We need a folding 30-litre spray quadcopter for our farm-supply catalogue. The buyers are contractors and growers with a pickup and one helper, who spray small, awkward fields a tractor can't reach. It has to carry 30 kg of liquid. With its battery in and the tank empty, two people must be able to lift it, so 50 kg at most. Folded, it has to fit a space 1,100 long, 900 wide and 900 mm high, and one person should fold and open it without tools. An arm must never come loose in the air, and the pilot has to be told if one isn't locked.

It flies on the pack our customers already own: 14 cells, 51.8 V, 30 Ah, 10 kg. The body is 86 x 300 x 286 mm high, with an upright channel 36 wide and 10 deep in each narrow end, open at the foot and closed 176 mm up. There is a handle on top, and the plug points down from one broad face, 234 mm up. They swap it with gloves on. I want at least 7 minutes of hover with a full tank, and total thrust of at least 1.8 times the full weight for gusts. Spraying should reach 14 L/min, with droplet size adjustable from the ground during flight. The pilot also has to see how much liquid is left. It lives among pesticide, fertiliser and mud and gets hosed down, so the electrical units need IP67. Assume some hard landings.

We'd build about 400 a year. We're a small machining and plastics shop. We do no composites work and wind no motors, and our large plastic mouldings can't have metal inserts moulded in.

**Design reasoning**

**What has to be lifted, and for how long**

I start with the weight. My budget is 40.0 kg with the battery, so 70.0 kg full, or 687 N. Each of four rotors holds 172 N in hover. The brief's 1.8 times means at least 309 N each at full throttle.

The battery decides the rotor's size. It stores 51.8 V x 30 Ah = 1,554 Wh, of which I use about 84 %. A 1,090 mm rotor needs about 7 N m at 2,750 rpm, and all four draw 9,300 W, which gives 8.4 minutes. For the same thrust, the power goes roughly as one over the diameter. An 850 mm rotor would cut that to 8.4 x 850 / 1,090 = 6.6 minutes, under the 7 asked. I stay with 1,090.

A direct-drive outrunner suits that speed: 92 rpm/V, 8 N m rated and 15.5 peak. At 4,000 rpm the rotor gives 370 N and takes 15 N m. Hover is 180 A in all, 45 A for each 80 A controller. Full thrust is 570 A for seconds, 143 A each against a 200 A peak, through a battery socket rated 300 A and 600 A for seconds. Stators, magnet rings, controllers and blades are bought.

**Arms longer than the body**

With arms of 655 mm from hinge to rotor, neighbouring discs stay at least 270 mm apart across the craft. That length makes folding the hard part. Folded straight down, an arm would hit the ground, since the hinges are only about 495 mm up in front and 597 behind. Folded end to end along the sides, two arms need 1,310 mm, and the space is 1,100. So they must pass one another. I slope the frame 11 degrees nose down and lean the hinge axes 18 degrees against it. The front arm then folds back low along the side and the rear arm folds forward above it. The front pair goes first. The blades are laid together along the arm before that, and clips with rubber bumpers hold the tubes.

The tank sits in the middle of the frame and the battery stands upright behind it. A battery on top of the tank would end at 747 + 286 = 1,033 mm, over the 900 allowed.

**Carrying 242 N m through a hinge**

Full thrust bends each arm's hinge with 370 N x 0.655 m = 242 N m. The arm is a bought carbon tube, 50 x 46. Where it leaves its root it sees 370 x 0.565 = 209 N m over 3,480 mm³, or 60 MPa. An aluminium tube of that size would weigh 530 g against 305 g.

The tube is bonded into a milled 6061 root, which turns in a milled 6061 fork on an 8 mm hardened bolt. The ears are 69 mm apart between centres, so each takes 3.5 kN, and the bolt sees 70 MPa in shear. Bending is worse: 3.5 kN x 8.5 mm from ear to bush / 50 mm³ = 590 MPa. Soft 420 steel would yield, so its hardness must go on the drawing, and its fatigue be worked out before release. Flanged, PTFE-lined bushes carry the turning. Two 8 mm dowels, 36 mm apart, take the fork's twist into the frame: about 191 N m, or 5.3 kN each.

The frame is 60 x 30 x 2 box section in 6063-T6, mitred over internal corner keys that are bonded and screwed. Welding would soften the metal at the corners, just where the forks pull.

A threaded collar would be a simple lock, but it can be half tight and look shut. I use a lever and a stud that pass dead centre by 3 degrees. The rotors lean 6.5 degrees from their hinge axes. On the rear arms this makes full thrust pull toward folding, with 370 N x sin 6.5° x 0.655 m = 27 N m. The motor's reaction takes 15 N m off that. The stud's line passes 45 mm from the hinge, so it sees about 12 / 0.045 = 270 N. I set the stud for about 700 N of preload, an estimate to confirm on the first arms. A sprung catch hooks over the lever's tip, so the lock doesn't hang on that preload. A magnet in the lever and a switch under it tell the flight controller that it is shut. They can't see whether the catch has hooked, so a second switch, in an ear of the keeper, reads a magnet in the catch. By my sum it lets go when the catch has turned about 5 degrees, and the hook clears the lever's tip at about 12. The two switches are in series on one lead, and the flight controller warns the pilot unless all four arms report shut.

**Holding the blades**

A 195 g blade pulls about 7.4 kN at 4,000 rpm. On a pin held at its foot alone that is 7.4 kN x 8 mm / 329 mm³ = 180 MPa, before any flapping. So the hub's 15 mm trunnions, milled in one with it from 7075, also end in reamed holes of a 5 mm upper plate. Four posts between hub and plate stop the blades where they lie together.

**Thirty litres and two sprayers**

Pressure nozzles fix the droplet size with their orifice. Spinning discs change it with speed, so a 500 W disc atomiser hangs under each rear motor, commanded by the flight controller. Two 8 L/min pumps feed them.

The tank is rotationally moulded HDPE, one hollow piece that stands up to farm chemicals. As metal can't be moulded in, it has blind pockets, and 19 threaded inserts are set in them hot. No screw hole passes the wall. It stands on three load cells, which give the pilot the weight left. I take 4 g for a hard landing. The front cell then sees 64 kg and is rated 100. The side cells see about 36 kg each and are rated 50.

**Shape follows the shop**

Hinges, mounts and leg sockets are milled, and the motors' bases, bells and shafts are turned. Clamps, ribs and deck brackets are cut from plate or sheet by laser, as 400 a year doesn't need press tools. Covers and trays are moulded in ASA, 2.5 mm thick with 1 degree of draft. The skids are 28 mm tube, bent in the softer T4 temper at R72 and then aged to T6, because that radius is tight for hardened tube.

**Leads that survive folding**

All leads that cross a hinge, but the lock switch's, run inside the tubes, past a 28 mm guide on the hinge, and into the body through a slit rubber seal. They lie in waves, so folding pays out slack and doesn't pull. Every lead that leaves an arm unplugs under the nearest cover, and no plug that must pass a tube is over 12 mm across. The rear hoses pass on the other side of the hinge and bend at R30 both open and folded. Both circuit boards are potted in cases. Their sockets are keyed by number of poles, so a 5 V supply can't meet a signal.

**Putting it together**

The frame goes first, then forks, clips, load cells and battery rails, then the landing gear and the electronics decks. Each arm is built and wired on the bench, hung in its fork, and its lock set with the stud. The keeper with its catch is bonded under the shut lever. Harness, covers, tank and battery follow. For service, a motor controller comes off with four clamp screws, its terminal cover and three lead terminals, without touching the rotor. Its power and signal leads are unplugged in the body and drawn out through the tube. The lamp's lead has no plug, so it is cut and spliced.

**Check against the brief**

- Payload and tank, 30 kg and 30 L: met. The tank holds about 32 L below its roof. About 0.7 L stays below the pump inlets and leaves by a drain.
- Mass, 50 kg: met on the 40.0 kg estimate. It may come out a kilo or two heavier, so the first one gets weighed.
- Folded size: met at 942 x 811 x 808 mm, blades included. Width has the least to spare, because blades and lock levers lie outside the frame.
- Folding by one person without tools: met, with a thumb catch and a lever set to shut with 20 N at its tip. Resetting a worn lock does take a 7 mm spanner and a hex key.
- Arms locked and reported: the lock is to be tested, for preload and both switch points. The lever's switch alone would miss a catch that hasn't hooked, so each catch has a switch of its own, and the pilot is warned unless both are closed.
- Battery: its body fits as drawn, with about 0.15 mm a side on its rails. That is little for nylon, which swells when wet, so it is to be tested with customers' packs, and the rail narrowed to suit before its mould is cut. The plug's contacts and latch ledge are my assumption, so I need its drawing from the client. A thumb latch and a handle suit gloves.
- Hover, 7 minutes: 8.4 calculated, to be flown.
- Thrust, 1.8 times: 4 x 370 / 687 = 2.2 calculated, to be measured on a thrust stand. It takes 570 A, or 19C from the 30 Ah pack. The pack's current limit and voltage sag aren't known and must be asked of the client.
- Flow, 14 L/min: 16 from the pumps' rating. I estimate under 0.15 bar to spare in the lines, so the pumps' curve and the losses at 7 L/min a side must be worked out before release, and the flow tested.
- Droplet size from the ground: disc speed is commanded in flight. The sizes are to be tested.
- Liquid left: met, by weight.
- Hard landings: the load cells hold at 4 g. The skids and their sockets are to be drop-tested.
- IP67: the bought units must be ordered to it, as only the stators' listing names it so far. The pack's rating is a question for the client. The potted boards are to be tested. The covers only shed spray. The motors are open, so dust and water reach the stators, and bare windings would miss it. The stators are therefore bought fully encapsulated, to IP67, which adds about 40 g each. They are to be tested in water, and their 8 N m rating tested again, as the resin changes their cooling. The bearings lie outside the resin and rely on their own lips.
- Pesticide and fertiliser: the HDPE tank resists them. That isn't shown for the ASA covers, polyurethane hoses, EPDM cap gasket and aluminium atomiser housings. Their materials must be checked against the growers' products, and changed where they don't hold.

Other weak spots stay open: the hinge bushes are unsealed and will need replacing, at an interval still to be found. The tank inserts' pull-out strength is an estimate, so samples must be pulled before release, and longer inserts drawn if they fail. 
One I don't accept: left and right motor leads can still be crossed, so each motor is run alone without blades before the first flight, to see that the one commanded turns. A swap at a later service would tip the craft over at take-off, so before release their signal plugs must be keyed apart. That need is missed. The number of poles can't do it: the lead has four cores, and plugs of six or eight poles would fit the trunk's sockets and are too big for the tubes. A second make of sealed four-pole plug has to be found, 12 mm across at most, and its sockets laid out on both boards. The model doesn't have it yet.

design.py (build123d, millimetres) builds the pieces and their assembly, and ends with product, the parts list, where each made piece names the folder of its shop programs. Its other words: bodies: what moves as one, the first standing still; joins: how the copies of a body hold; joints: a tree, each at 0 in the pose drawn; stops: copies that meet at the end of a range; loops: pins that close a linkage; springs: their two ends; cables: drawn only; order: each copy with the way it comes from, and how far; show: about six seconds of the product at work; set: formed after fitting; bends: pressed aside as the other moves; carries: the load of its use; yearly: how many are made in a year; spec: the ratings, loads, sizes and flows of such a product; drives: what moves each axis; tools: tool points with their payload; balances: it walks, flies, swims or balances. Part 1 of 5:

FILE: design.py
"""Folding 30-litre spray quadcopter. The nose points to -x, the left side to -y."""

from functools import cache
from math import acos, asin, atan2, cos, degrees, hypot, radians, sin, tan

from build123d import *


# ---- Frame: a mitred ring of box section that slopes down to the nose
FRAME_Z, SLOPE = 546, 11
FRAME_X, FRAME_Y = 267, 205  # half length and half width, outside
BEAM_W, BEAM_H, BEAM_WALL = 30, 60, 2
KEY_LEG, KEY_NOSE, KEY_GAP, KEY_PLAY = 60, (4, 1.2), 0.1, 0.4  # the corner keys lie on the outer walls; epoxy fills the play that extruded box needs
KEY_SCREW_Y, KEY_SCREW_Z = 47, 16
LEAD_HOLE_X, LEAD_HOLE_Y, LEAD_HOLE_D = 188, 189, 20  # the front motors' leads run inside the side beams; their 12 mm plugs are drawn through before the split grommets go in
RIVET_NUT_D, RIVET_NUT_L = 6, 9
RIB_Y, RIB_SCREW_Z, HEEL_SCREW = 92, 18, (83, -4)
BRACKET_SCREWS = [(side * y, z) for y, z in (HEEL_SCREW, (30, RIB_SCREW_Z), (RIB_Y, RIB_SCREW_Z)) for side in (-1, 1)]  # y and z on each cross beam

# ---- Arm hinge. In a fork's coordinates the pivot is the z axis and the side beam lies at +y
PIVOT_OUT, HINGE_TILT = 40, 18
ARM_ANGLE, FOLD, ARM_L = 222.5, 134, 655
FORK_H, FORK_GAP, EAR_R, EAR_FILLET = 78, 60.2, 24, 10.5
WEB_T, STOP_Y, STOP_X, NOTCH_X, NOTCH_H = 10, 24, -22, -5.5, 30
FLANGE_L, FORK_SCREW_X, FORK_SCREW_Z, FORK_SCREW_FIT = 60, (20, 50), 18, 6.2
DOWEL_X, DOWEL_D, DOWEL_L, DOWEL_IN = 35, 8, 20, 10  # two dowels take the arm's twist into the corner key
HOSE_GROOVE, HOSE_GROOVE_Z = (14, 7), 5  # the hose's way behind the folded arm
KNEE_X, KNEE_LEG, STRAP_X, STRAP_W, STRAP_T, STRAP_SCREW = 17.5, 18, 26, 6, 0.8, 12  # an elbow in that groove, under a strap, turns the hose toward the pivot
GUIDE_D, GUIDE_L, GUIDE_SPACER_D = 28, 24, 10  # the leads pass outside a guide on the pivot, and the hose inside its slim spacer
PIN_D, PIN_PLAY, WASHER_T, LEAD_IN, PIN_LEAD_IN = 8, 0.04, 1.6, 0.8, 0.4
BUSH_D, BUSH_PRESS, BUSH_L, BUSH_FLANGE = 10, 0.05, 7.5, (15, 1)  # flanged plain bearings to ISO 3547 in arm root and lever
BUSH_ROUND, FLANGE_LEAD_IN, BUSH_LEAD_IN = 1, 1.2, 0.5  # the radius under a flange, the chamfer that clears it, and that of the plain bushes' seats
ROOT_D, NOSE_R, CHEEK_GAP = 58, 22, 42
GAP_END, COLLAR_START, TUBE_START, COLLAR_END, CROSS_BOLT_X, ROOT_BORE = 26, 30, 42, 90, 72, 42
TUBE_D, TUBE_WALL, GLUE = 50, 2, 0.1

# ---- Lock: lever, stud and ear pass dead centre
LOCK_Y, LEVER_X, EAR_X = -42, 6, 46
STUD_L, STUD_AF, STUD_THREAD, PIN_FLAT = 74, 7, 8.5, 3
# The stud is the lock's adjuster. Its shoulder stands clear of the arm pin, so a 7 mm spanner runs it 1 mm in or out, 0.12 a flat, while the lever is open.
# It is set so that the lever shuts with 20 N at its tip, which takes up all play and presses with about 700 N; the screw through the lever pin then locks it.
STUD_SET = 1.5
LINK = STUD_SET + STUD_L + 2 * PIN_FLAT
PAST_CENTRE, LEVER_L = 3, 160
CRANK = (EAR_X - LEVER_X) * cos(radians(PAST_CENTRE)) + (LINK ** 2 - ((EAR_X - LEVER_X) * sin(radians(PAST_CENTRE))) ** 2) ** 0.5
LUG_R, LOCK_PIN_L, STUD_SLOT, PIN_BUSH_L = 9, 23, 9, 6
LEVER_IN, LEVER_OUT, LEVER_BACK = 7, 12, 3
# The shut lever lies on a keeper, whose sprung catch hooks over its tip. Places along the arm, and out from the tube's axis
KEEPER_X, KEEPER_W, KEEPER_FLOOR, KEEPER_TOP = (150, 182), 28, 28, 39.3
CATCH_X, CATCH_OUT, CATCH_T, CATCH_PLAY, CATCH_PIN, CATCH_SWING = 163, 32.5, 8, 0.2, 4, 17
SPRING_X, SPRING_SEAT, SPRING_D, SPRING_WIRE, SPRING_COILS, SPRING_FITTED, SPRING_FREE = 175.5, 1.5, 5, 0.55, 7, 11.5, 15.5
SENSOR_X, SENSOR_D, SENSOR_L, MAGNET_Z, MAGNET_SIZE = 156, 6, 9, 8, (4, 2)  # the switch lets go when the lever has lifted one degree
# The catch has a switch too, in an ear of the keeper beyond the lever's tip: its place along the arm and out, its magnet's place on the catch, and the ears' ends and top
CATCH_SENSOR, CATCH_MAGNET, CATCH_EARS = (172.2, 42.7), (10.6, 8.4), (167.6, 176.8, 47)

# ---- Clips for the folded arms
CLIP_X, CLIP_W, CLIP_BASE, CLIP_SCREW = 72, 22, (46, 58, 4), (17, 23)
CLIP_DROP = (FRAME_X - CLIP_X) * tan(radians(HINGE_TILT))
CLIP_OUT = PIVOT_OUT + hypot(FRAME_X - CLIP_X, CLIP_DROP) * tan(radians(360 - ARM_ANGLE - FOLD))

# ---- Landing gear
SKID_D, SKID_WALL, SKID_R, SKID_Y, SKID_Z = 28, 1.5, 72, 188, 20
FRONT_KNEE, REAR_KNEE, FRONT_RAKE, REAR_RAKE = (-321, 154), (413, 240), 15, 22
SKID_RISE = [(-96, 101), (200, 101)]
FOOT_X, FOOT_L, FOOT_D = (-230, 341), 36, 35
SOCKET_W, SOCKET_L, SOCKET_FLOOR, SOCKET_SCREW_X = 34, 78, 26, (9, 35)
SOCKET_LUG, SOCKET_CLAMP_X, SOCKET_CLAMP_Z, SLIT, SLIT_SAW, SLIT_END = 28, 21, (-70, -56), 2, 63, (43, -52)
TEE_UP, TEE_L, TEE_BRANCH, TEE_WALL, TEE_SCREW, TEE_GAP = 42, 46, 46, 3.5, (18, 23), 0.3
BAR_SCREW_Y = 36
BAR_D, BAR_WALL, BAR_END = 20, 1.5, 18  # crossbars

# ---- Motor set. In its coordinates the arm comes in along +x and the rotor's axis is z
ROLL = 6.5
ROTOR_ANGLE = {"front left": 287, "rear left": 258, "front right": 79, "rear right": 101}
TUBE_END, SLEEVE_D, SLEEVE_START = 36, 54, -52
CLAMP_T, CLAMP_BAND, CLAMP_POST, CLAMP_TOP, CLAMP_EAR, CLAMP_FOOT = 10, 3, 11, 15, -10, -38
NOZZLE_X, NOZZLE_SCREW, ESC_CLAMP_X = -9, (17, 12), (-137, -87)
MOTOR_CLAMP_X = (NOZZLE_X - NOZZLE_SCREW[0], NOZZLE_X + NOZZLE_SCREW[0])
MOUNT_X, MOUNT_W, MOUNT_CORNER, MOUNT_Z, MOUNT_TOP, MOUNT_RECESS = (-46, 36), 78, 13, 16, 42, (25, 9)
MOUNT_FLUTE, CANT_PIN_X, CANT_PIN = (17, 1.5), -39, (5, 16)  # a dowel into sleeve and tube sets the rotor's cant
BASE_D, BASE_T, BASE_SCREW, COLUMN_D = 70, 6, (26, 12), 36  # inside of the motor
BEARING_BORE, BEARING_D, BEARING_W = 12, 28, 8  # 6001-2RS with C3 clearance
FIXED_SEAT, FLOATING_SEAT, WAVE_GAP = 27.995, 28.01, 0.5  # K7 below, where the mount shuts the ring in; H7 above, on a wave washer
STATOR_D, STATOR_H, STATOR_Z, STATOR_SLOTS, MAGNETS = 111, 18, 53, 36, 42
MOTOR_D, YOKE_WALL, YOKE_Z, YOKE_TOP, COLUMN_TOP = 120, 2, 48, 76, 78
BELL_Z, BELL_TOP, BELL_RIM, BELL_SKIN, BELL_BOSS = 72, 88, 53, 3, 54
VENTS, VENT_W, VENT_TOP = 18, 13, 84
SHAFT_HEAD, PILOT_D, PILOT_H = (18, 2.5), 12, 3  # the shaft's end centres the hub
HUB_W, HUB_T, HUB_PLATE_T, HUB_POST, POST_D, BLADE_PIVOT = 32, 8, 5, (11.5, 11), 8, 35  # the posts stop the blades where they lie together
BLADE_ROOT_R, BLADE_ROOT_T, BLADE_PAD, BLADE_WASHER_T, BLADE_BUSH_D = 19, 14, 30, 1, 18  # the root's metal bush
# Each trunnion rises from a fillet and ends in a reamed hole of the hub plate, so it carries its blade's pull in double shear
TRUNNION_D, TRUNNION_FIT, TRUNNION_PLAY, TRUNNION_FILLET, FRICTION_SET = 15, 0.04, 0.06, 2, 0.5
# The blades are solid, and thickest at a quarter of the chord: they twist under 1 degree at full thrust, and are free of flutter to 5,600 rpm.
# Each pulls 3.5 kN in hover and 7.4 kN at the 4,000 rpm of full thrust, which is 26 MPa in the 280 mm2 beside its bush.
BLADE_STOWED, FRONT_PARK, REAR_PARK = 92, 13, 6
BLADE_Z = BELL_TOP + HUB_T + BLADE_WASHER_T + BLADE_ROOT_T / 2
HUB_TOP = BLADE_Z + BLADE_ROOT_T / 2 + BLADE_WASHER_T
BLADE_ROWS = [  # from the pivot, leading edge, trailing edge, height of the leading edge, pitch, thickness
    (16, 18, -18, 0, 0, 13), (34, 18.5, -24, 0.5, 4, 13), (54, 18.5, -34, 1.5, 11, 12), (80, 20, -50, 2.5, 18, 10), (115, 22, -65, 3, 19, 9), (170, 23, -63, 3, 15.5, 8),
    (260, 21, -52, 2.5, 11.5, 6.5), (360, 18, -40, 2, 8.5, 4.8), (440, 15, -30, 1.5, 7, 3.4), (485, 12, -24, 1, 6.5, 2.6), (510, 6, -12, 0, 6, 1.8)]
CAMBER = 0.02  # of the chord
ESC_X, ESC_W, ESC_Z, LEAD_X = (-166, -60), 58, (26, 57), -112
# The stator's three leads end in ring lugs. They are laid from above on the controller's terminals, outside the rotor, under a sealed cover
PHASE_D, PHASE_PITCH, PHASE_LUG, TERMINAL_X, TERMINAL_Z = 5.5, 11, (8, 1.2, 14, 6.5), -85, 38.5  # the lug: its ring, thickness, length and barrel
TERMINAL_WELL, LID_X, LID_W, LID_T, LID_SCREW = (-92, -67, 35), (-96, -63), 49, 2, (-76, 21)
HOSE_X, VALVE_X, ELBOW_X, PLATE_T = 30, 26, 32, 4
HOSE_D, ARM_HOSE_D = 12, 10  # polyurethane 12 x 9 up to the hinges, and softer 10 x 7.5 through them and along the arms
FITTING_BORE, INLET_THREAD, ELBOW_D = 8, 12, 15  # check valve and inlet elbow are as wide inside as their hose; the thread is M12 x 1.25

# ---- Atomiser, under each rear motor
PORT_D, STALK_PLUG_Z = 14, -48  # it unplugs in its bracket, and the arm's half of the 12 mm plug passes tube and nozzle plate before the split liner goes in
BRACKET_Z = CLAMP_FOOT - PLATE_T
BRACKET_END, STALK_D, STALK_WALL, STALK_Z = -84, 26, 1.5, (-196, -48)
CONE_TOP, HOUSING_TOP, HOUSING_END, HOUSING_D, HOUSING_SCREW_R = -184, -210, -267, 50, 21
SPINNER_D, SPINNER_FLOOR, SPINNER_NOSE, SPINDLE_D, CHAMBER_D, CHAMBER_TOP, INLET_Z = 35, -240, 12, 5, 22, -244, -251
DISC_D, DISC_Z, DISC_RIDGE, DISC_VANES, DISC_TEETH, VALVE_Z = 96, -286, -271, 6, 36, (-172, -97)

# ---- Tank: flat facets, each through three points of the right side, with round edges
TANK_WALL, TANK_R, TANK_TOP, TANK_Y, SUMP_Y, TANK_BACK, SHOULDER = 3, 14, 747, 201, 170, 135, 46
TANK_FACETS = [
    [(0, 0, TANK_TOP), (1, 0, TANK_TOP), (0, 1, TANK_TOP)], [(0, TANK_Y, 0), (1, TANK_Y, 0), (0, TANK_Y, 1)],
    [(0, TANK_Y, 727), (1, TANK_Y, 727), (0, 105, TANK_TOP)], [(TANK_BACK, 0, 0), (TANK_BACK, 1, 0), (TANK_BACK, 0, 1)],
    [(TANK_BACK, 0, 720), (TANK_BACK, 1, 720), (102, 0, TANK_TOP)], [(TANK_BACK, 172, 0), (TANK_BACK, 172, 1), (112, TANK_Y, 0)],
    [(-82, 0, TANK_TOP), (-82, 1, TANK_TOP), (-240, 0, 668)], [(-82, 105, TANK_TOP), (-240, 105, 668), (-57, TANK_Y, 727)],
    [(-240, 0, 668), (-240, 1, 668), (-260, 0, 634)], [(-260, 112, 634), (-160, TANK_Y, 570), (-150, TANK_Y, 672)],
    [(-260, 0, 634), (-260, 1, 634), (-160, 0, 562)]]
LEDGE_X, LEDGE_Z, LEDGE_BLEND = 38, 652, 6
SUMP_LOW, SUMP_KNEE, SUMP_HIGH = (-134, 372), (8, 432), (TANK_BACK, 545)
SUMP_FACETS = [
    [(0, SUMP_Y, 0), (1, SUMP_Y, 0), (0, SUMP_Y, 1)], [(0, 0, 690), (1, 0, 690), (0, 1, 690)], TANK_FACETS[3], [(-168, 0, 560), (-168, 1, 560), (-158, 0, 388)],
    *[[(a[0], 0, a[1]), (a[0], 1, a[1]), (b[0], 0, b[1])] for a, b in (((-158, 388), SUMP_LOW), (SUMP_LOW, SUMP_KNEE), (SUMP_KNEE, SUMP_HIGH))],
    [(-168, 140, 560), (-158, 140, 388), (-112, SUMP_Y, 560)], [(TANK_BACK, 140, 0), (TANK_BACK, 140, 1), (100, SUMP_Y, 0)]]
SUMP_PANEL, PANEL_DEEP = (-96, -50, 424, 464), 2.5
TANK_FOOT_D, SIDE_FOOT, FRONT_FOOT = 42, (86, 179, 637), (-180, 0, 556)
# A stud under each side foot stands in a slot across its load cell, behind a screw
CELL_Y, CELL_W, CELL_SLOT, TANK_STUD_Y, TANK_STUD_D, TANK_STUD_NECK, TANK_STUD_GROOVE, TANK_STUD_L = 187, 28, (10.5, 21), 183, 10, 5, (5, 11), 18
NECK_X, NECK_D, NECK_TOP = 6, 140, 798
MOUTH_D, NECK_EDGE, STRAINER_RIM, STRAINER_L = 106, 6, (114, 2), 100  # mouth and strainer
NECK_LEAD, NECK_TURNS, THREAD_Z, THREAD_H, THREAD_TIP, THREAD_PLAY = 8, 2, 770, 3, 1.6, 0.9  # the neck's thread
CAP_D, CAP_Z, CAP_TOP, CAP_SKIRT_Z, CAP_WALL, CAP_RIBS, GASKET_T, VENT_D = 180, 772, 804, 758, 3, 24, 3, 16
PUMP_UP, PUMP_Y, PUMP_SCREW, PUMP_PORT = 100, 112, (33, 31), 20
METER_UP, METER_SCREW = 74, (46, 32)
# Gauge and drain have like flanges, well to one side of the mould's seam. The drain lets out the 0.7 L that stays below the pumps' inlets.
GAUGE_UP, DRAIN_UP, GAUGE_Y, GAUGE_D, GAUGE_SCREW, GAUGE_RING = 60, 25, 42, 16, 19, (18, 3)
# No screw hole passes the tank's wall: it closes over blind pockets, into which the inserts are set hot. The rotomould holds no inserts
INSERTS, POCKET_SPARE, POCKET_ROUND, POCKET_FOOT = {4: (6, 8.5), 6: (10, 13.5)}, 1.5, 1, 1.1  # by their thread: the pocket's diameter, 0.4 under the knurl, and the insert's length
CELL_SCREW, COUPLING_X = 40, 108
# The front cell hooks over its beam: the top wall takes the pull and the bottom wall the push, each in its own plane. It bears 16 kg at rest and 64 kg at 4 g.
FRONT_CELL_SCREW, FRONT_CELL_LOW, FRONT_CELL_HOOK = 24, -19, 21

# ---- Covers: facets as on the tank, upper covers and lower trays meeting on a level seam
COVER_WALL, COVER_R, COVER_Y, DRAFT = 2.5, 5, 203, 1
FRONT_SEAM, REAR_SEAM, FRONT_FLOOR, REAR_FLOOR = 527, 629, 402, 527
FRONT_RIM = [(-487, 0), (-466, 92), (-396, 163), (-296, COVER_Y), (-160, COVER_Y)]
REAR_RIM = [(427, 0), (425, 62), (390, 150), (306, COVER_Y), (165, COVER_Y)]
FRONT_COVER_LEAN, FRONT_TRAY_LEAN = (12, 14, 14, 6), (22, 25, 36, 42)
REAR_COVER_LEAN, REAR_TRAY_LEAN = (5, 7, 8, 5), (16, 24, 33, 39)
SPINE_ROOF = [[(-368, 0, 604), (-368, 100, 596), (-304, 0, 628)], [(-304, 0, 628), (-304, 100, 621), (-257, 0, 638)]]
SPINE_Y, SPINE_H, SPINE_NICK = 40, 7, (-280, 26, 624)  # the nick in each side of it: where it starts in x and y, and its floor
FRONT_ROOF = [
    [(-487, 0, 536), (-466, 92, 534), (-368, 0, 604)], *[[(x, y, z - SPINE_H) for x, y, z in facet] for facet in SPINE_ROOF],
    [(-340, 182, 560), (-192, 196, 597), (-268, 100, 631)], [(-340, 182, 560), (-440, 105, 548), (-350, 100, 603)],
    [(-263, 0, 631), (-263, 1, 631), (-163, 0, 559)], [(-161, 0, 540), (-161, 1, 540), (-162, 0, 560)]]
REAR_ROOF = [
    [(426, 0, 642), (426, 1, 642), (402, 0, 671)], [(402, 0, 671), (402, 1, 671), (306, 0, 687)], [(0, 0, 686), (1, 0, 686), (0, 1, 686)],
    [(211, 200, 659), (326, 200, 657), (266, 95, 686)], [(326, 190, 657), (391, 146, 641), (402, 60, 671)],
    [(165, 0, 637), (165, 1, 637), (211, 0, 666)], [(165, 0, 609), (165, 1, 609), (166, 0, 637)]]
FRONT_CHIN, REAR_CHIN = [(-454, 0, 445), (-454, 1, 445), (-414, 0, 421)], [(412, 0, 574), (412, 1, 574), (402, 0, REAR_FLOOR)]
BELLY_X, BELLY_Y, BELLY_Z, BELLY_PAD, BELLY_PAD_H = -415, 96, 423, (-332, -286, 66), 6
DRAINS, DRAIN_D = {-1: [(-360, -48), (-360, 48), (-308, -48), (-308, 0), (-308, 48)], 1: [(x, y) for x in (296, 335) for y in (-48, 0, 48)]}, 5
FRONT_TRAY_END, REAR_TRAY_END, TANK_LEADS_Y = -243, 258, 100
TANK_BAY, BATTERY_BAY, SOCKET_BAY = (-229, 173), (227, 153), (260, 58)
FRONT_POSTS, REAR_POSTS, POST_L, WELL_D = [(-428, 50), (-295, 108)], [(390, 40), (326, 100)], 70, 11
RIB_PITCH, RIB_H = 40, 10
COMPASS_X, COMPASS_D, COMPASS_Z, COMPASS_SCREW = -408, 78, (602, 686), 24
RTK_X, RTK_Y, RTK_D, RTK_Z, RTK_SCREW = 275, 122, 42, (690, 738), 13
CAMERA_X, AERIAL_X, STUB_SCREW = -392, 378, 14

# ---- Battery and electrics
BATTERY_X, BATTERY_T, BATTERY_W, BATTERY_Z, CHANNEL = 181, 86, 300, (430, 716), (36, 10)
GRIP_W, GRIP_H, CONTACT_Y, CONTACT_L, SIGNAL_PINS = 90, 31, 14, 20, (3, 2.5)
LEDGE, LATCH_PIVOT, LATCH_W, LATCH_SWING = (35.5, 672), (33, 648), 14, 11  # the socket's latch hooks over a ledge on the battery's plug: y and z of each
RAIL_Z, RAIL_SCREW, RAIL_SCREW_Z, PLUG_X, PLUG_Z, PLUG_SCREW_Y = (516, 606), (7, 14), 581, 243, 664, 50
RAIL_LEAD = (4, 12)  # the rails' tops are tapered, and find the battery
SHEET_T, SHEET_R, FLANGE_H = 3, 4, 28
RIB_T, RIB_POST, RIB_HIGH, RIB_LOW = 8, 9, 26, 9  # two ribs on each deck keep it stiffer than the rotors' beat
RIB_END, RIB_SCREW_X = {-1: -392, 1: 362}, {-1: (-296, -336, -378), 1: (284, 310, 352)}
FRONT_DECK, REAR_DECK = 470, 570
DRIVER_X, DRIVER_SLOT = -364, (48, 6.5, 3)  # a straight driver reaches the two low flange screws through these slots in the front deck
FRONT_DECK_EDGE, REAR_DECK_EDGE = [(-442, 58), (-385, 100), (-300, 122)], [(399, 48), (378, 88), (330, 114)]
AVIONICS = {"Flight controller": ((-382, 0), (46, 70, 20)), "Power module": ((-377, 64), (46, 34, 18)), "Radio receiver": ((-377, -64), (46, 34, 14)), "Positioning receiver": ((-426, 0), (28, 66, 14))}
BOARD_X, BOARD_SIZE, BOARD_T, BOARD_R, BOARD_INSET, BOARD_LIFT, STANDOFF_D = {-1: -320, 1: 354}, (56, 150), 1.6, 3, 5, 8, 4.2
CASE_WALL, CASE_GAP, CASE_H, CASE_BOSS, RESIN_OVER, RESIN_WELL = 1.5, 1.5, 16, 7.5, 8, 7  # each board is potted in a case, over its fuses and up to its sockets' mouths
BUS_X, BUS_PITCH, BUS_BAR, BUS_BLOCK, BUS_CHANNEL, BUS_FLOOR, POTTING_TOP = 300, 20, (12, 148, 3), (42, 168, 22), (14, 156, 5.5), 7, 21
BLOCK_SCREW_Y, MOTOR_PLUG_Y, LUG_BARREL = 79, (-62, -40, 40, 62), (13, 24)  # the barrel: how far from the bolt, and how high
SPRAY_TAP_Y, AVIONICS_TAP_Y = -24, 26  # spray gear and avionics each have a fuse and a return of their own on the bars
# Sockets: place and number of poles. Two poles carry the battery's voltage; three and six have 5 V on pin 1; four and eight have no supply. Ground is on the same pin in each size.
ARM_PLUGS = {"left lock": (20, -58, 3), "left motor": (20, -43, 4), "feed": (20, -28, 2), "trunk": (20, -10, 6), "trunk signals": (19, 20, 8), "right motor": (20, 43, 4), "right lock": (20, 58, 3)}
SOCKETS = {
    -1: {**ARM_PLUGS, "left cell": (6, -58, 3), "front cell": (6, -19, 3), "meter": (6, 0, 6), "gauge": (6, 19, 3), "right cell": (6, 58, 3),
         "controller 1": (-20, -26, 8), "controller 2": (-20, -4, 8), "controller 3": (-20, 18, 8), "power": (-20, 46, 3)},
    1: {**ARM_PLUGS, "battery": (5, 32, 4)}}
SOLDERED = {  # leads at the battery's voltage that are soldered in: place, number of wires, their holes and pitch, and the sheath's diameter
    -1: {"left pump": (7, -39, 3, 1.15, 4.6, 3), "right pump": (7, 39, 3, 1.15, 4.6, 3)},
    1: {"supply": (-19, 0, 2, 3, 7.2, 3.5), "left atomiser": (-19, -46, 3, 2.15, 6, 5.5), "right atomiser": (-19, 46, 3, 2.15, 6, 5.5)}}
SOCKET_H, PIN_TAIL = 16, 1.3
PART_ROOM = {"chip": (4.6, 2.2, 1.6), "capacitor": (7, 5.6, 3), "small fuse": (16.4, 7.4, 5), "large fuse": (41.4, 7, 7)}  # with its pads: length, width and height
BOARD_PARTS = {  # kind, place and angle
    -1: {"store": ("capacitor", -5, -55, -90), "upper divider": ("chip", -12, -44, 180), "lower divider": ("chip", -17, -44, 180), "5 V": ("chip", -13, 56, 90), "CAN": ("chip", -21, 7, 0),
         **{f"fuse {side}": ("small fuse", -3, side * 38, -side * 90) for side in (-1, 1)}, **{f"cell {k + 1}": ("chip", -5, 20 * (k - 1), 90) for k in range(3)},
         **{f"lock {lock}": ("chip", -10, 18 * k - 28, 90) for k, lock in enumerate((2, 3, 4, 1))}},
    1: {"store": ("capacitor", 2, 10, 0), "feed": ("small fuse", 3, -18, 0), "CAN": ("chip", 7, 44, 90), **{f"fuse {side}": ("large fuse", -10, side * 26, side * 90) for side in (-1, 1)}}}

PITCH = {3: 0.5, 4: 0.7, 5: 0.8, 6: 1, 12: 1.25}
CLEAR = {3: 3.4, 4: 4.5, 5: 5.5, 6: 6.6}
X, Y, Z = Vector(1, 0, 0), Vector(0, 1, 0), Vector(0, 0, 1)
BOTH = (-1, 1)
FRAME = Pos(0, 0, FRAME_Z) * Rot(0, -SLOPE, 0)


# ---- Sketches and features
def outline(corners):
    """A face through corners (x, y), or (x, y, radius) where a corner is round."""
    points, runs = [Vector(c[0], c[1]) for c in corners], []
    for k, (p, c) in enumerate(zip(points, corners)):
        a, b = (points[k - 1] - p).normalized(), (points[(k + 1) % len(points)] - p).normalized()
        half, r = radians(a.get_angle(b)) / 2, c[2] if len(c) > 2 else 0
        runs.append((p + a * (r / tan(half)), p + (a + b).normalized() * (r / sin(half) - r), p + b * (r / tan(half))) if r else (p,))
    edges = []
    for run, after in zip(runs, runs[1:] + runs[:1]):
        edges += [Edge.make_three_point_arc(*run)] if len(run) > 1 else []
        edges += [Edge.make_line(run[-1], after[0])] if (run[-1] - after[0]).length > 1e-6 else []
    face = Face(Wire(edges))
    return face if face.normal_at().Z > 0 else -face


def oblong(x0, x1, y0, y1, r=0):
    return outline([(x0, y0, r), (x1, y0, r), (x1, y1, r), (x0, y1, r)])


def centred(length, width, r=0):
    return oblong(-length / 2, length / 2, -width / 2, width / 2, r)


def disc(d, x=0, y=0):
    return Face(Wire.make_circle(d / 2, Plane((x, y, 0))))


def mirrored(half):
    """The corners of an outline that is symmetric about the x axis."""
    return [*half, *[(c[0], -c[1], *c[2:]) for c in half[::-1] if c[1]]]


def polar(r, angle):
    return r * cos(radians(angle)), r * sin(radians(angle))


def swung(x, y, angle):
    return polar(hypot(x, y), degrees(atan2(y, x)) + angle)


def four(x, y):
    return [(i * x, j * y) for i in BOTH for j in BOTH]


def point(place, x=0, y=0, z=0):
    return (place * Pos(x, y, z)).position


def way(place, direction):
    return point(place, *direction) - place.position


def prism(face, a, b, on=Plane.XY):
    """A sketch drawn out from a to b along the normal of its plane."""
    return Solid.extrude(on.offset(a) * face, on.z_dir * (b - a))


def drafted(face, a, b, angle=DRAFT):
    """A sketch drawn out along z from a to b, narrowing by the angle."""
    rise = Solid.extrude(face, Z * abs(b - a))
    rise = rise.draft([side for side in rise.faces() if abs(side.normal_at().Z) < 0.5], Plane.XY, angle)
    return Pos(0, 0, a) * (rise if b > a else rise.mirror(Plane.XY))


def cone(d0, d1, z0, z1, x=0, y=0):
    return Solid.make_cone(d0 / 2, d1 / 2, abs(z1 - z0), Plane((x, y, z0), z_dir=Z * (z1 - z0)))


def pad(face, a, b, on=Plane.XY):
    extrude(on.offset(a) * face, amount=b - a, dir=on.z_dir)


def pocket(face, a, b, on=Plane.XY):
    extrude(on.offset(a) * face, amount=b - a, dir=on.z_dir, mode=Mode.SUBTRACT)


def turned(profile, on=Plane.XY, mode=Mode.ADD):
    """Corners (radius, height) revolved about the normal of a plane."""
    revolve(on * (Plane.XZ * outline(profile)), Axis(on.origin, on.z_dir), mode=mode)


def hole(at, along, d, depth):
    return {"at": Vector(at), "along": Vector(along), "d": d, "depth": depth}


def tapped(at, along, size, depth, through=False):
    return {**hole(at, along, round(size - PITCH[size], 1), depth + (0 if through else 3 * PITCH[size])), "tap": size, "tap_depth": depth}


def sunk(holes, lead_in=PIN_LEAD_IN):
    """The same holes, each with a chamfer at its mouth."""
    return [{**h, "countersink": h["d"] + 2 * lead_in} for h in holes]


def drill(holes):
    """Threads are plain, at their major diameter."""
    for sizes in (("d", "depth"), ("tap", "tap_depth")):
        tools = [Solid.make_cylinder(h[sizes[0]] / 2, h[sizes[1]] + 0.5, Plane(h["at"] - h["along"] * 0.5, z_dir=h["along"])) for h in holes if sizes[0] in h]
        if tools:
            add(tools, mode=Mode.SUBTRACT)
    for h in holes:
        if "countersink" in h:
            add(Solid.make_cone(h["countersink"] / 2, h["d"] / 4, h["countersink"] / 2 - h["d"] / 4, Plane(h["at"], z_dir=h["along"])), mode=Mode.SUBTRACT)


def seen_from(place, holes):
    """Holes in the coordinates of a piece that stands at this place."""
    return [{**h, "at": point(place.inverse(), *h["at"]), "along": way(place.inverse(), h["along"])} for h in holes]


def faceted(facets, middle, inset=0.0, radius=0.0):
    """The solid that the facets and their mirror images enclose round a point, with round edges."""
    solid = Solid.make_box(800, 800, 800, Plane(Vector(middle) - Vector(400, 400, 400)))
    for corners in facets:
        for side in BOTH:
            a, b, c = (Vector(x, side * y, z) for x, y, z in corners)
            out = (b - a).cross(c - a).normalized()
            out *= 1 if out.dot(a - Vector(middle)) > 0 else -1
            if side > 0 or abs(out.Y) > 1e-6:
                solid = solid.split(Plane(a - out * (inset + radius), z_dir=out), Keep.BOTTOM)
    return solid.offset_3d([], radius) if radius else solid


def level(z):
    return [(0, 0, z), (1, 0, z), (0, 1, z)]


def upright(x, lean=0):
    return [(x, 0, FRAME_Z), (x, 1, FRAME_Z), (x + 100 * tan(radians(lean)), 0, FRAME_Z + 100)]


def along_frame(height):
    return [tuple(point(FRAME, x, y, height)) for x, y in ((0, 0), (1, 0), (0, 1))]


def frame_top(x):
    return FRAME_Z + x * tan(radians(SLOPE)) + BEAM_H / 2 / cos(radians(SLOPE))


# ---- Frame. Beams are drawn in the frame's own coordinates, keys about the frame's outer corner
BEAM_IN, BEAM_MID = FRAME_Y - BEAM_W, FRAME_Y - BEAM_W / 2
CELL_X = point(FRAME.inverse(), SIDE_FOOT[0], 0, frame_top(SIDE_FOOT[0])).X
RAIL_SCREWS = [(BATTERY_X + x, RAIL_SCREW_Z + z) for x, z in four(*RAIL_SCREW)]


def nut_seat(at, along):
    return hole(at, along, RIVET_NUT_D, BEAM_WALL + 1)


SIDE_NUTS = {
    "clip": [nut_seat((end * CLIP_X + x, -FRAME_Y, z), Y) for end in BOTH for x, z in four(*CLIP_SCREW)],
    "rail": seen_from(FRAME, [nut_seat((x, -BEAM_IN, z), -Y) for x, z in RAIL_SCREWS]),
    "cell": [nut_seat((CELL_X + end * CELL_SCREW, -CELL_Y, BEAM_H / 2), -Z) for end in BOTH],
    "coupling": [nut_seat((COUPLING_X, -BEAM_MID, -BEAM_H / 2), Z)]}
SIDE_BEAM_HOLES = [
    *[h for seats in SIDE_NUTS.values() for h in seats],
    *[hole((end * (FRAME_X - x), -FRAME_Y, z * FORK_SCREW_Z), Y, CLEAR[6], BEAM_WALL + 1) for end in BOTH for x in FORK_SCREW_X for z in BOTH],
    *[hole((end * (FRAME_X - DOWEL_X), -FRAME_Y, z * FORK_SCREW_Z), Y, DOWEL_D + 1, BEAM_WALL + 1) for end in BOTH for z in BOTH],
    *[hole((end * (FRAME_X - SOCKET_SCREW_X[1]), -SKID_Y, z * BEAM_H / 2), -Z * z, CLEAR[6], BEAM_WALL + 1) for end in BOTH for z in BOTH],
    *[hole((end * LEAD_HOLE_X, -LEAD_HOLE_Y, BEAM_H / 2), -Z, LEAD_HOLE_D, BEAM_WALL + 1) for end in BOTH]]


def make_rivet_nut():
    """Flush outside, and upset behind the wall."""
    with BuildPart() as nut:
        pad(disc(RIVET_NUT_D), 0, RIVET_NUT_L)
        pad(disc(RIVET_NUT_D + 2), BEAM_WALL, BEAM_WALL + 1.4)
        drill([hole((0, 0, 0), Z, 4, RIVET_NUT_L)])
    return nut.part


def cross_nuts(end):
    """Rivet nuts of the front (-1) or rear (1) cross beam."""
    seats = {"bracket": [nut_seat((end * FRAME_X, y, z), -X * end) for y, z in BRACKET_SCREWS]}
    if end < 0:
        return {**seats, "cell": [nut_seat((x - FRAME_X, side * FRONT_CELL_SCREW, z), along) for x, z, along in ((BEAM_W, FRONT_CELL_LOW, -X), (BEAM_W / 2, BEAM_H / 2, -Z)) for side in BOTH]}
    return {**seats, "plug": [nut_seat((FRAME_X - BEAM_W / 2, side * PLUG_SCREW_Y, BEAM_H / 2), -Z) for side in BOTH]}


def cross_beam_holes(end):
    return [
        *[h for seats in cross_nuts(end).values() for h in seats],
        *[hole((end * FRAME_X, y, z), -X * end, CLEAR[5], BEAM_WALL + 1) for y, z in four(FRAME_Y - KEY_SCREW_Y, KEY_SCREW_Z)],
        *[hole((end * (FRAME_X - SOCKET_SCREW_X[0]), side * SKID_Y, z * BEAM_H / 2), -Z * z, CLEAR[6], BEAM_WALL + 1) for side in BOTH for z in BOTH]]


def make_left_beam():
    with BuildPart() as beam:
        pad(outline([(-FRAME_X, -FRAME_Y), (FRAME_X, -FRAME_Y), (FRAME_X - BEAM_W, -BEAM_IN), (BEAM_W - FRAME_X, -BEAM_IN)]), -BEAM_H / 2, BEAM_H / 2)
        pocket(Pos(-BEAM_MID, 0) * centred(BEAM_W - 2 * BEAM_WALL, BEAM_H - 2 * BEAM_WALL), -FRAME_X, FRAME_X, Plane.YZ)
        drill(SIDE_BEAM_HOLES)
    return beam.part


def make_right_beam():
    return mirror(make_left_beam(), Plane.XZ)


def cross_beam(end):
    with BuildPart() as beam:
        pad(outline(mirrored([(end * FRAME_X, FRAME_Y), (end * (FRAME_X - BEAM_W), BEAM_IN)])), -BEAM_H / 2, BEAM_H / 2)
        pocket(Pos(end * (FRAME_X - BEAM_W / 2), 0) * centred(BEAM_W - 2 * BEAM_WALL, BEAM_H - 2 * BEAM_WALL), -FRAME_Y, FRAME_Y, Plane.XZ)
        drill(cross_beam_holes(end))
    return beam.part


def make_front_beam():
    return cross_beam(-1)


def make_rear_beam():
    return cross_beam(1)


KEY_OUT, KEY_IN, KEY_H = BEAM_WALL + KEY_GAP, BEAM_W - BEAM_WALL - 2 * KEY_PLAY, BEAM_H - 2 * (BEAM_WALL + KEY_PLAY)
KEY_TIP = [(KEY_LEG - KEY_NOSE[0], KEY_OUT), (KEY_LEG, KEY_OUT + KEY_NOSE[1]), (KEY_LEG, KEY_IN - KEY_NOSE[1]), (KEY_LEG - KEY_NOSE[0], KEY_IN)]
KEY_SECTION = [(KEY_OUT, KEY_OUT, 1), *KEY_TIP, (KEY_IN, KEY_IN), *[(y, x) for x, y in KEY_TIP[::-1]]]
KEY_DOWELS = sunk([hole((DOWEL_X, KEY_OUT, z * FORK_SCREW_Z), Y, DOWEL_D, KEY_IN - KEY_OUT + 1) for z in BOTH])
KEY_HOLES = [
    *[tapped((x, KEY_OUT, z * FORK_SCREW_Z), Y, 6, 15) for x in FORK_SCREW_X for z in BOTH],
    *[tapped((KEY_OUT, KEY_SCREW_Y, z * KEY_SCREW_Z), X, 5, 12) for z in BOTH],
    *[hole((x, FRAME_Y - SKID_Y, KEY_H / 2), -Z, CLEAR[6], KEY_H + 1) for x in SOCKET_SCREW_X]]


def make_corner_key():
    with BuildPart() as key:
        pad(outline(KEY_SECTION), -KEY_H / 2, KEY_H / 2)
        drill([*KEY_HOLES, *KEY_DOWELS])
    return key.part


# ---- Hinge and lock
WEB_Y = PIVOT_OUT - WEB_T
LEVER_PIVOT = swung(LEVER_X, LOCK_Y, ARM_ANGLE)
FORK_SCREWS = [swung(x, z * FORK_SCREW_Z, HINGE_TILT) for x in FORK_SCREW_X for z in BOTH]
FORK_DOWELS = [swung(DOWEL_X, z * FORK_SCREW_Z, HINGE_TILT) for z in BOTH]
FORK_BACK, FORK_END = -58, swung(FLANGE_L, -24, HINGE_TILT)
FORK_PLAN = [(FORK_END[0], PIVOT_OUT), (-44, PIVOT_OUT, 12), (FORK_BACK, 12, 12), (-15, -EAR_R, EAR_R), (EAR_R, -EAR_R, EAR_R), (EAR_R, WEB_Y, EAR_FILLET), (FORK_END[0], WEB_Y)]
FORK_PINS = sunk([hole((x, y, FORK_H / 2), -Z, PIN_D, FORK_H) for x, y in ((0, 0), LEVER_PIVOT)])
FORK_MOUTHS = sunk([hole((x, y, -FORK_H / 2), Z, PIN_D, 1) for x, y in ((0, 0), LEVER_PIVOT)])
FORK_GROOVE = [(*swung(x, HOSE_GROOVE_Z + z * HOSE_GROOVE[0] / 2, HINGE_TILT), 6.5) for x, z in ((-14, -1), (FLANGE_L + 14, -1), (FLANGE_L + 14, 1), (-14, 1))]
FORK_WEB = oblong(NOTCH_X, FORK_END[0] + 12, -FORK_GAP / 2, FORK_GAP / 2, 8.5)
FORK_WINDOWS = [oblong(FORK_BACK - 20, STOP_X, -FORK_GAP / 2, FORK_GAP / 2, 3.5), oblong(FORK_BACK, NOTCH_X, -NOTCH_H / 2, NOTCH_H / 2, 3.5)]
FORK_SIDE = [(FORK_BACK, -FORK_H / 2), (36, -FORK_H / 2), (*FORK_END, 6), (50, FORK_H / 2, 3), (FORK_BACK, FORK_H / 2)]


def fork_dowels(hand):
    return sunk([hole((x, PIVOT_OUT, hand * z), -Y, DOWEL_D, WEB_T + EAR_FILLET) for x, z in FORK_DOWELS])


def groove_place(hand):
    """On the hose's axis in the groove: x along it, z toward the nearer ear in a left fork and the farther one in a right fork."""
    return Rot(0, -hand * HINGE_TILT, 0) * Pos(0, WEB_Y + HOSE_GROOVE[1] - HOSE_D / 2, hand * HOSE_GROOVE_Z)


def strap_hole(hand):
    x, z = swung(STRAP_X, HOSE_GROOVE_Z - STRAP_SCREW, HINGE_TILT)
    return tapped((x, WEB_Y, hand * z), Y, 3, WEB_T, through=True)


def make_left_fork():
    with BuildPart() as fork:
        pad(outline(FORK_PLAN), -FORK_H / 2, FORK_H / 2)
        extrude(Plane.XZ * outline(FORK_SIDE), amount=2 * PIVOT_OUT, both=True, mode=Mode.INTERSECT)
        # the room between the ears, down to the stop and to the web
        pocket(oblong(FORK_BACK - 1, FORK_END[0], -EAR_R - 1, STOP_Y), -FORK_GAP / 2, FORK_GAP / 2)
        pocket(FORK_WEB, 0, -WEB_Y, Plane.XZ)
        pocket(outline(FORK_GROOVE), 0, -WEB_Y - HOSE_GROOVE[1], Plane.XZ)
        # open behind the lever, and notched for the leads
        for window in FORK_WINDOWS:
            pocket(window, 0, -PIVOT_OUT, Plane.XZ)
        drill([*FORK_PINS, *FORK_MOUTHS, *fork_dowels(1), strap_hole(1)])
        drill([hole((x, PIVOT_OUT, z), -Y, FORK_SCREW_FIT, WEB_T + 1) for x, z in FORK_SCREWS])
    return fork.part


def make_right_fork():
    return mirror(make_left_fork(), Plane.XY)


def make_hinge_elbow():
    """Each barb is drawn with the hose's end and ferrule on it"""
    with BuildPart() as elbow:
        pad(disc(HOSE_D), -ARM_HOSE_D / 2 - 0.5, KNEE_LEG, Plane.YZ)
        pad(disc(ARM_HOSE_D), 0, KNEE_LEG, Plane.XZ)
        drill([hole((KNEE_LEG, 0, 0), -X, 7, KNEE_LEG + 3.5), hole((0, -KNEE_LEG, 0), Y, 6, KNEE_LEG)])
    return elbow.part


def make_elbow_strap():
    """Half a saddle, drawn about the elbow's leg; its tab lies on the fork's web."""
    r, web = HOSE_D / 2, HOSE_D / 2 - HOSE_GROOVE[1]
    with BuildPart() as strap:
        pad((disc(HOSE_D + 2 * STRAP_T) & oblong(-HOSE_D, web, -HOSE_D, r - 1)) + oblong(web - STRAP_T, web, -STRAP_SCREW - 3.5, 0) - disc(HOSE_D), -STRAP_W / 2, STRAP_W / 2, Plane.YZ)
        drill([hole((0, web, -STRAP_SCREW), -Y, CLEAR[3], STRAP_T)])
    return strap.part


LUG_END, LUG_Y = EAR_X + LUG_R, LOCK_Y - LUG_R
ROOT_PLAN = [(COLLAR_END, ROOT_D / 2), (TUBE_START, ROOT_D / 2), (12, NOSE_R, 10.5), (-NOSE_R, NOSE_R, NOSE_R), (*swung(-9, STOP_Y, -ARM_ANGLE), 4), (*swung(-22, STOP_Y, -ARM_ANGLE), 3), (8, -NOSE_R, 10.5),
             (COLLAR_START, -28, 10.5), (EAR_X - 7, LUG_Y, LUG_R), (LUG_END, LUG_Y, LUG_R), (LUG_END, -ROOT_D / 2, 8.5), (COLLAR_END, -ROOT_D / 2)]
BOLT_SEAT, LUG_FILLET = ROOT_D / 2 - 0.6, 8.5

def bush_seats(pin):
    """The holes for the bushes at a pivot and at the lock's pin, chamfered where they begin, and the chamfers where they end."""
    seats = (((0, 0), ROOT_D, FLANGE_LEAD_IN), (pin, LOCK_PIN_L, BUSH_LEAD_IN))
    return [[h for spot, long, lead_in in seats for h in sunk([hole((*spot, side * long / 2), -Z * side, BUSH_D, long if side > 0 else 1)], lead_in)] for side in (1, -1)]


ROOT_PINS, ROOT_MOUTHS = bush_seats((EAR_X, LOCK_Y))


def lug_section():
    """The collar with the lock's lug, seen along the arm."""
    section = (disc(ROOT_D) + oblong(LUG_Y - 1, 0, -LOCK_PIN_L / 2, LOCK_PIN_L / 2)).face()
    return section.fillet_2d(LUG_FILLET, [v for v in section.vertices() if LOCK_Y < v.X < 0 and abs(abs(v.Y) - LOCK_PIN_L / 2) < 0.01])


def make_arm_root():
    plan, section = outline(ROOT_PLAN), lug_section()
    with BuildPart() as root:
        pad(section, COLLAR_START, LUG_END, Plane.YZ)
        pocket(oblong(COLLAR_START - 1, LUG_END + 1, 2 * LUG_Y, ROOT_D) - plan, -ROOT_D, ROOT_D)
        pad(disc(ROOT_D), LUG_END, COLLAR_END, Plane.YZ)
        pad(plan & oblong(-ROOT_D, COLLAR_START, -ROOT_D, ROOT_D), -ROOT_D / 2, ROOT_D / 2)
        pocket(oblong(-ROOT_D, GAP_END, -ROOT_D, ROOT_D), -CHEEK_GAP / 2, CHEEK_GAP / 2)
        pocket(oblong(0, COLLAR_END, 2 * LUG_Y, LOCK_Y + LUG_R), -STUD_SLOT / 2, STUD_SLOT / 2)
        chamfer(root.faces().sort_by(Axis.X)[-1].edges(), LEAD_IN)
        drill(sunk([hole((COLLAR_END, 0, 0), -X, TUBE_D + 2 * GLUE, COLLAR_END - TUBE_START)], LEAD_IN))
        drill([hole((COLLAR_END, 0, 0), -X, ROOT_BORE, COLLAR_END - GAP_END + 1)])
        drill([*ROOT_PINS, *ROOT_MOUTHS, hole((CROSS_BOLT_X, 0, ROOT_D / 2), -Z, CLEAR[5], ROOT_D)])
        drill([hole((CROSS_BOLT_X, 0, side * ROOT_D / 2), -Z * side, 11, ROOT_D / 2 - BOLT_SEAT) for side in BOTH])
    return root.part


def on_lever(x, out):
    """A place along the arm and out from the tube's axis, in the shut lever's coordinates."""
    return swung(x - LEVER_X, -out - LOCK_Y, -PAST_CENTRE)


TONGUE_Y = -LOCK_Y - KEEPER_TOP - LEVER_L * sin(radians(PAST_CENTRE))
LEVER_PLAN = [(-LUG_R, -LUG_R, LUG_R), (20, -LUG_R, 30), (40, -LEVER_OUT, 30), (LEVER_L, -LEVER_OUT, 1), (LEVER_L, TONGUE_Y / cos(radians(PAST_CENTRE)), 1), (*on_lever(KEEPER_X[0] - 5, KEEPER_TOP), 8.5),
              (CRANK + 8, LEVER_IN + 1, 6), (CRANK - 8, LEVER_IN + 1, 30), (CRANK - 20, LEVER_IN, 30), (30, LEVER_IN, 30), (12, LUG_R, 30), (-LUG_R, LUG_R, LUG_R)]
LEVER_SIDE = mirrored([(-LUG_R, ROOT_D / 2), (84, ROOT_D / 2, 10), (108, LOCK_PIN_L / 2, 10.5), (LEVER_L, LOCK_PIN_L / 2, 3)])
LEVER_ROOM = mirrored([(-2 * LUG_R, CHEEK_GAP / 2), (82, CHEEK_GAP / 2, 5.5), (101, STUD_SLOT / 2, 4), (LEVER_L + LUG_R, STUD_SLOT / 2)])
LEVER_WINDOW = oblong(-3 * LUG_R, 58, -CHEEK_GAP / 2, CHEEK_GAP / 2, 5.5)
LEVER_HOLES, LEVER_MOUTHS = bush_seats((CRANK, 0))
MAGNET_SEATS = [hole((*on_lever(SENSOR_X, KEEPER_TOP), side * MAGNET_Z), (*swung(0, -1, -PAST_CENTRE), 0), MAGNET_SIZE[0] + 0.1, MAGNET_SIZE[1] + 0.1) for side in BOTH]


def make_lock_lever():
    with BuildPart() as lever:
        pad(outline(LEVER_PLAN), -ROOT_D / 2, ROOT_D / 2)
        extrude(Plane.XZ * outline(LEVER_SIDE), amount=2 * LEVER_OUT, both=True, mode=Mode.INTERSECT)
        pocket(outline(LEVER_ROOM), LEVER_OUT - LEVER_BACK, -2 * LEVER_OUT, Plane.XZ)
        pocket(LEVER_WINDOW, 0, 2 * LEVER_OUT, Plane.XZ)
        drill([*LEVER_HOLES, *LEVER_MOUTHS, *MAGNET_SEATS])
    return lever.part


# The keeper: x along the hinge, y out from the tube's axis, z along the arm.
CATCH_SLOT = CATCH_T + 2 * CATCH_PLAY
KEEPER_SECTION = [(-KEEPER_W / 2, 0), (KEEPER_W / 2, 0), (KEEPER_W / 2, KEEPER_TOP, 1), (CATCH_SLOT / 2, KEEPER_TOP), (CATCH_SLOT / 2, KEEPER_FLOOR), (-CATCH_SLOT / 2, KEEPER_FLOOR), (-CATCH_SLOT / 2, KEEPER_TOP), (-KEEPER_W / 2, KEEPER_TOP, 1)]
SENSOR_OUT = KEEPER_TOP - SENSOR_D / 2 - 1.5
KEEPER_PIVOT = hole((KEEPER_W / 2, CATCH_OUT, CATCH_X), -X, CATCH_PIN, KEEPER_W)
KEEPER_HOLES = [*[hole((KEEPER_W / 2, out, x), -X, SENSOR_D + 0.1, KEEPER_W) for x, out in ((SENSOR_X, SENSOR_OUT), CATCH_SENSOR)], hole((0, KEEPER_FLOOR, SPRING_X), -Y, SPRING_D + 0.5, SPRING_SEAT)]


def keeper_section():
    return (outline(KEEPER_SECTION) - disc(TUBE_D + 2 * GLUE)).face()


def make_lock_keeper():
    with BuildPart() as keeper:
        pad(keeper_section(), *KEEPER_X)
        # an ear on each side, so that one keeper serves left and right arms
        start, end, top = CATCH_EARS
        for side in BOTH:
            pad(oblong(side * CATCH_SLOT / 2, side * KEEPER_W / 2, KEEPER_TOP - 4, top, 1), start, end)
        drill([KEEPER_PIVOT, *KEEPER_HOLES])
    return keeper.part


# The catch, about its pivot: x along the arm, y outward. Its heel rests on the keeper's floor; a thumb on its tail rocks it on to its toe.
CATCH_FLOOR, HOOK_Y, HOOK_X, CATCH_UNDER = KEEPER_FLOOR - CATCH_OUT, 13.7, (0.4, 4), 3
CATCH_ROCKER = -CATCH_FLOOR * tan(radians(CATCH_SWING / 2))
CATCH_PLAN = [(-8, CATCH_FLOOR, 1), (CATCH_ROCKER, CATCH_FLOOR, 12), (CATCH_ROCKER + 7, CATCH_FLOOR + 7 * tan(radians(CATCH_SWING)), 0.5), (8.5, CATCH_UNDER, 0.5), (17, CATCH_UNDER, 3), (26, 7, 2), (26, 14, 2), (15, 11, 6),
              (9.5, 12, 2), (8.5, 21, 1.5), (5.5, 21, 1), (HOOK_X[0], HOOK_Y + 1, 0.5), (HOOK_X[0], HOOK_Y), (HOOK_X[1], HOOK_Y, 0.4), (HOOK_X[1], 4.2, 1), (-4, 4.2, 3), (-8, -1, 2)]
CATCH_HOLES = [hole((0, 0, CATCH_T / 2), -Z, CATCH_PIN + 0.1, CATCH_T + 1), hole((SPRING_X - CATCH_X, CATCH_UNDER, 0), Y, SPRING_D + 1, CATCH_FLOOR - SPRING_SEAT + SPRING_FITTED - CATCH_UNDER)]
CATCH_SEATS = [hole((*CATCH_MAGNET, side * CATCH_T / 2), -Z * side, MAGNET_SIZE[0] + 0.1, MAGNET_SIZE[1] + 0.1) for side in BOTH]


def make_lock_catch():
    with BuildPart() as catch:
        pad(outline(CATCH_PLAN), -CATCH_T / 2, CATCH_T / 2)
        drill([*CATCH_HOLES, *CATCH_SEATS])
    return catch.part


def make_catch_spring():
    return washer(SPRING_D - 2 * SPRING_WIRE, SPRING_D, SPRING_FITTED)


PIN_R, BOLT_HEAD, BOLT_KEY = (PIN_D - PIN_PLAY) / 2, (14, 2.5), (4, 3.5)
BOLT_PROFILE = [(0, BOLT_HEAD[1]), (BOLT_HEAD[0] / 2 - 0.8, BOLT_HEAD[1]), (BOLT_HEAD[0] / 2, BOLT_HEAD[1] - 0.8), (BOLT_HEAD[0] / 2, 0), (PIN_R, 0), (PIN_R, 0.5 - FORK_H), (PIN_R - 0.4, 0.1 - FORK_H), (0, 0.1 - FORK_H)]
BOLT_HOLES = [tapped((0, 0, 0.1 - FORK_H), Z, 4, 6.2), hole((0, 0, BOLT_HEAD[1]), -Z, BOLT_KEY[0], BOLT_KEY[1] + 1)]  # the hole ends inside the ear: the bolt is solid where it is loaded


def hexagon(across):
    return outline([polar(across / 3 ** 0.5, a) for a in range(0, 360, 60)])


def make_sleeve_bolt():
    with BuildPart() as bolt:
        turned(BOLT_PROFILE)
        drill(BOLT_HOLES)
        pocket(hexagon(BOLT_KEY[0]), BOLT_HEAD[1], BOLT_HEAD[1] - BOLT_KEY[1])
    return bolt.part


def make_hinge_bush():
    (flange, thick), r, end = BUSH_FLANGE, (BUSH_D + BUSH_PRESS) / 2, BUSH_FLANGE[1] - BUSH_L
    with BuildPart() as bush:
        turned([(PIN_D / 2, thick - 0.4), (PIN_D / 2 + 0.4, thick), (flange / 2 - 1.5, thick), (flange / 2, thick - 0.7), (flange / 2, 0), (r, 0, BUSH_ROUND), (r, end + 0.8), (r - 0.4, end), (PIN_D / 2, end)])
    return bush.part


def make_pin_bush():
    r = (BUSH_D + BUSH_PRESS) / 2
    with BuildPart() as bush:
        turned([(PIN_D / 2, -0.3), (PIN_D / 2 + 0.3, 0), (r, 0), (r, 0.8 - PIN_BUSH_L), (r - 0.4, -PIN_BUSH_L), (PIN_D / 2, -PIN_BUSH_L)])
    return bush.part


PIN_PROFILE = [(r, end * z) for end in (1, -1) for r, z in ((0, LOCK_PIN_L / 2), (PIN_R - 0.5, LOCK_PIN_L / 2), (PIN_R, LOCK_PIN_L / 2 - 0.5))[::end]]
PIN_SEAT = 8.4
ARM_PIN_HOLE, LEVER_PIN_HOLE = tapped((PIN_FLAT, 0, 0), -X, 4, PIN_D, through=True), hole((PIN_FLAT, 0, 0), -X, 4.2, PIN_D)


def lock_pin(flats, cross_hole):
    with BuildPart() as pin:
        turned(PIN_PROFILE)
        for side in flats:
            pocket(oblong(side * PIN_FLAT, side * PIN_D, -PIN_D, PIN_D), -PIN_SEAT / 2, PIN_SEAT / 2)
        drill([cross_hole])
    return pin.part


def make_arm_pin():
    return lock_pin([1], ARM_PIN_HOLE)


def make_lever_pin():
    return lock_pin(BOTH, LEVER_PIN_HOLE)


STUD_TIP = [(0, -STUD_THREAD), (1.5, -STUD_THREAD), (2, 0.5 - STUD_THREAD), (2, -1.5), (1.5, -1.5), (1.5, 0), (0, 0)]
STUD_HOLE = tapped((0, 0, STUD_L), -Z, 4, 8)


def make_lock_stud():
    with BuildPart() as stud:
        pad(hexagon(STUD_AF), 0, STUD_L)
        turned(STUD_TIP)
        drill([STUD_HOLE])
    return stud.part


SEAL_T, SEAL_SIZE, SEAL_WINDOW = 4, (NOTCH_X - STOP_X, NOTCH_H + 0.6, 3.5), (11, 12.5, 2)  # the window grips the leads
SEAL_WINDOW_Z, SEAL_SLIT = -6.5, 1  # they are pressed in sideways through a slit, with their plugs on


def seal_outline():
    """Corners of the seal, going in through its slit and round its window."""
    (long, wide, r), (x, y, corner) = SEAL_SIZE, SEAL_WINDOW
    half = [(-long / 2, SEAL_SLIT / 2), (-x / 2, SEAL_SLIT / 2), (-x / 2, y / 2, corner), (x / 2, y / 2, corner)]
    window = [(c[0], c[1] + SEAL_WINDOW_Z, *c[2:]) for c in mirrored(half)]
    return [*window, (-long / 2, -wide / 2, r), (long / 2, -wide / 2, r), (long / 2, wide / 2, r), (-long / 2, wide / 2, r)]


def make_grommet():
    r = LEAD_HOLE_D / 2
    with BuildPart() as grommet:
        turned([(r - 1.5, 1.2, 0.8), (r + 0.8, 1.2), (r + 0.8, 0), (r, 0), (r, -BEAM_WALL), (r + 0.8, -BEAM_WALL), (r, -BEAM_WALL - 1.5), (r - 1.5, -BEAM_WALL - 1.5, 0.8)])
    return grommet.part


def make_cable_seal():
    with BuildPart() as seal:
        pad(outline(seal_outline()), -SEAL_T / 2, SEAL_T / 2)
    return seal.part


# The clip: x out from the beam, y up, z along the beam. The tube lies aslant in its jaws, behind two rubber bumpers.
JAW, JAW_T, JAW_END, CLIP_DRAFT = 30.5, 4, CLIP_OUT + 18, 0.6
CLIP_SEAT = CLIP_OUT - TUBE_D / 2 - 0.62
CLIP_BODY = [(1, 27), (13, 24, 6), (26, -14, 8), (44, JAW + JAW_T - CLIP_DROP, 10), (JAW_END, JAW + JAW_T - CLIP_DROP, 1.5), (JAW_END, JAW - CLIP_DROP, 1.5), (CLIP_SEAT, JAW - CLIP_DROP, TUBE_D / 2),
             (CLIP_SEAT, -JAW - CLIP_DROP, TUBE_D / 2), (JAW_END, -JAW - CLIP_DROP, 1.5), (JAW_END, -JAW - JAW_T - CLIP_DROP, 1.5), (CLIP_SEAT - JAW_T, -JAW - JAW_T - CLIP_DROP, TUBE_D / 2 + JAW_T),
             (CLIP_SEAT - JAW_T, -52, 8), (8, -30, 6), (1, -27)]
CLIP_POCKETS = [[(4, 22.5, 1), (10.5, 21, 2), (20.5, -8, 1), (4, -8, 1)], [(4, -11, 1), (21.5, -11, 1), (24, -16.5, 4), (45, -31, 0.8), (33, -36.5, 20), (25, -50, 0.8), (10, -27.5, 4), (4, -25, 1)]]
CLIP_HOLES = [hole((0, y, z), X, CLEAR[4], CLIP_BASE[2] + 1) for z, y in four(*CLIP_SCREW)]
CLIP_FACE = CLIP_BASE[2] - CLIP_SCREW[0] * tan(radians(CLIP_DRAFT))


def clip_base():
    half = drafted(oblong(-2, CLIP_BASE[2], -CLIP_BASE[1] / 2, CLIP_BASE[1] / 2), 0, CLIP_BASE[0] / 2, CLIP_DRAFT)
    return half.fuse(half.mirror(Plane.XY))


def clip_moulding():
    with BuildPart() as clip:
        add(clip_base())
        for side in BOTH:
            add(drafted(outline(CLIP_BODY), 0, side * CLIP_W / 2, CLIP_DRAFT))
        for side in BOTH:
            add([drafted(outline(corners), side * CLIP_W / 2, side * 1.5, CLIP_DRAFT) for corners in CLIP_POCKETS], mode=Mode.SUBTRACT)
        split(bisect_by=Plane.YZ)
        drill(CLIP_HOLES)
    return clip.part
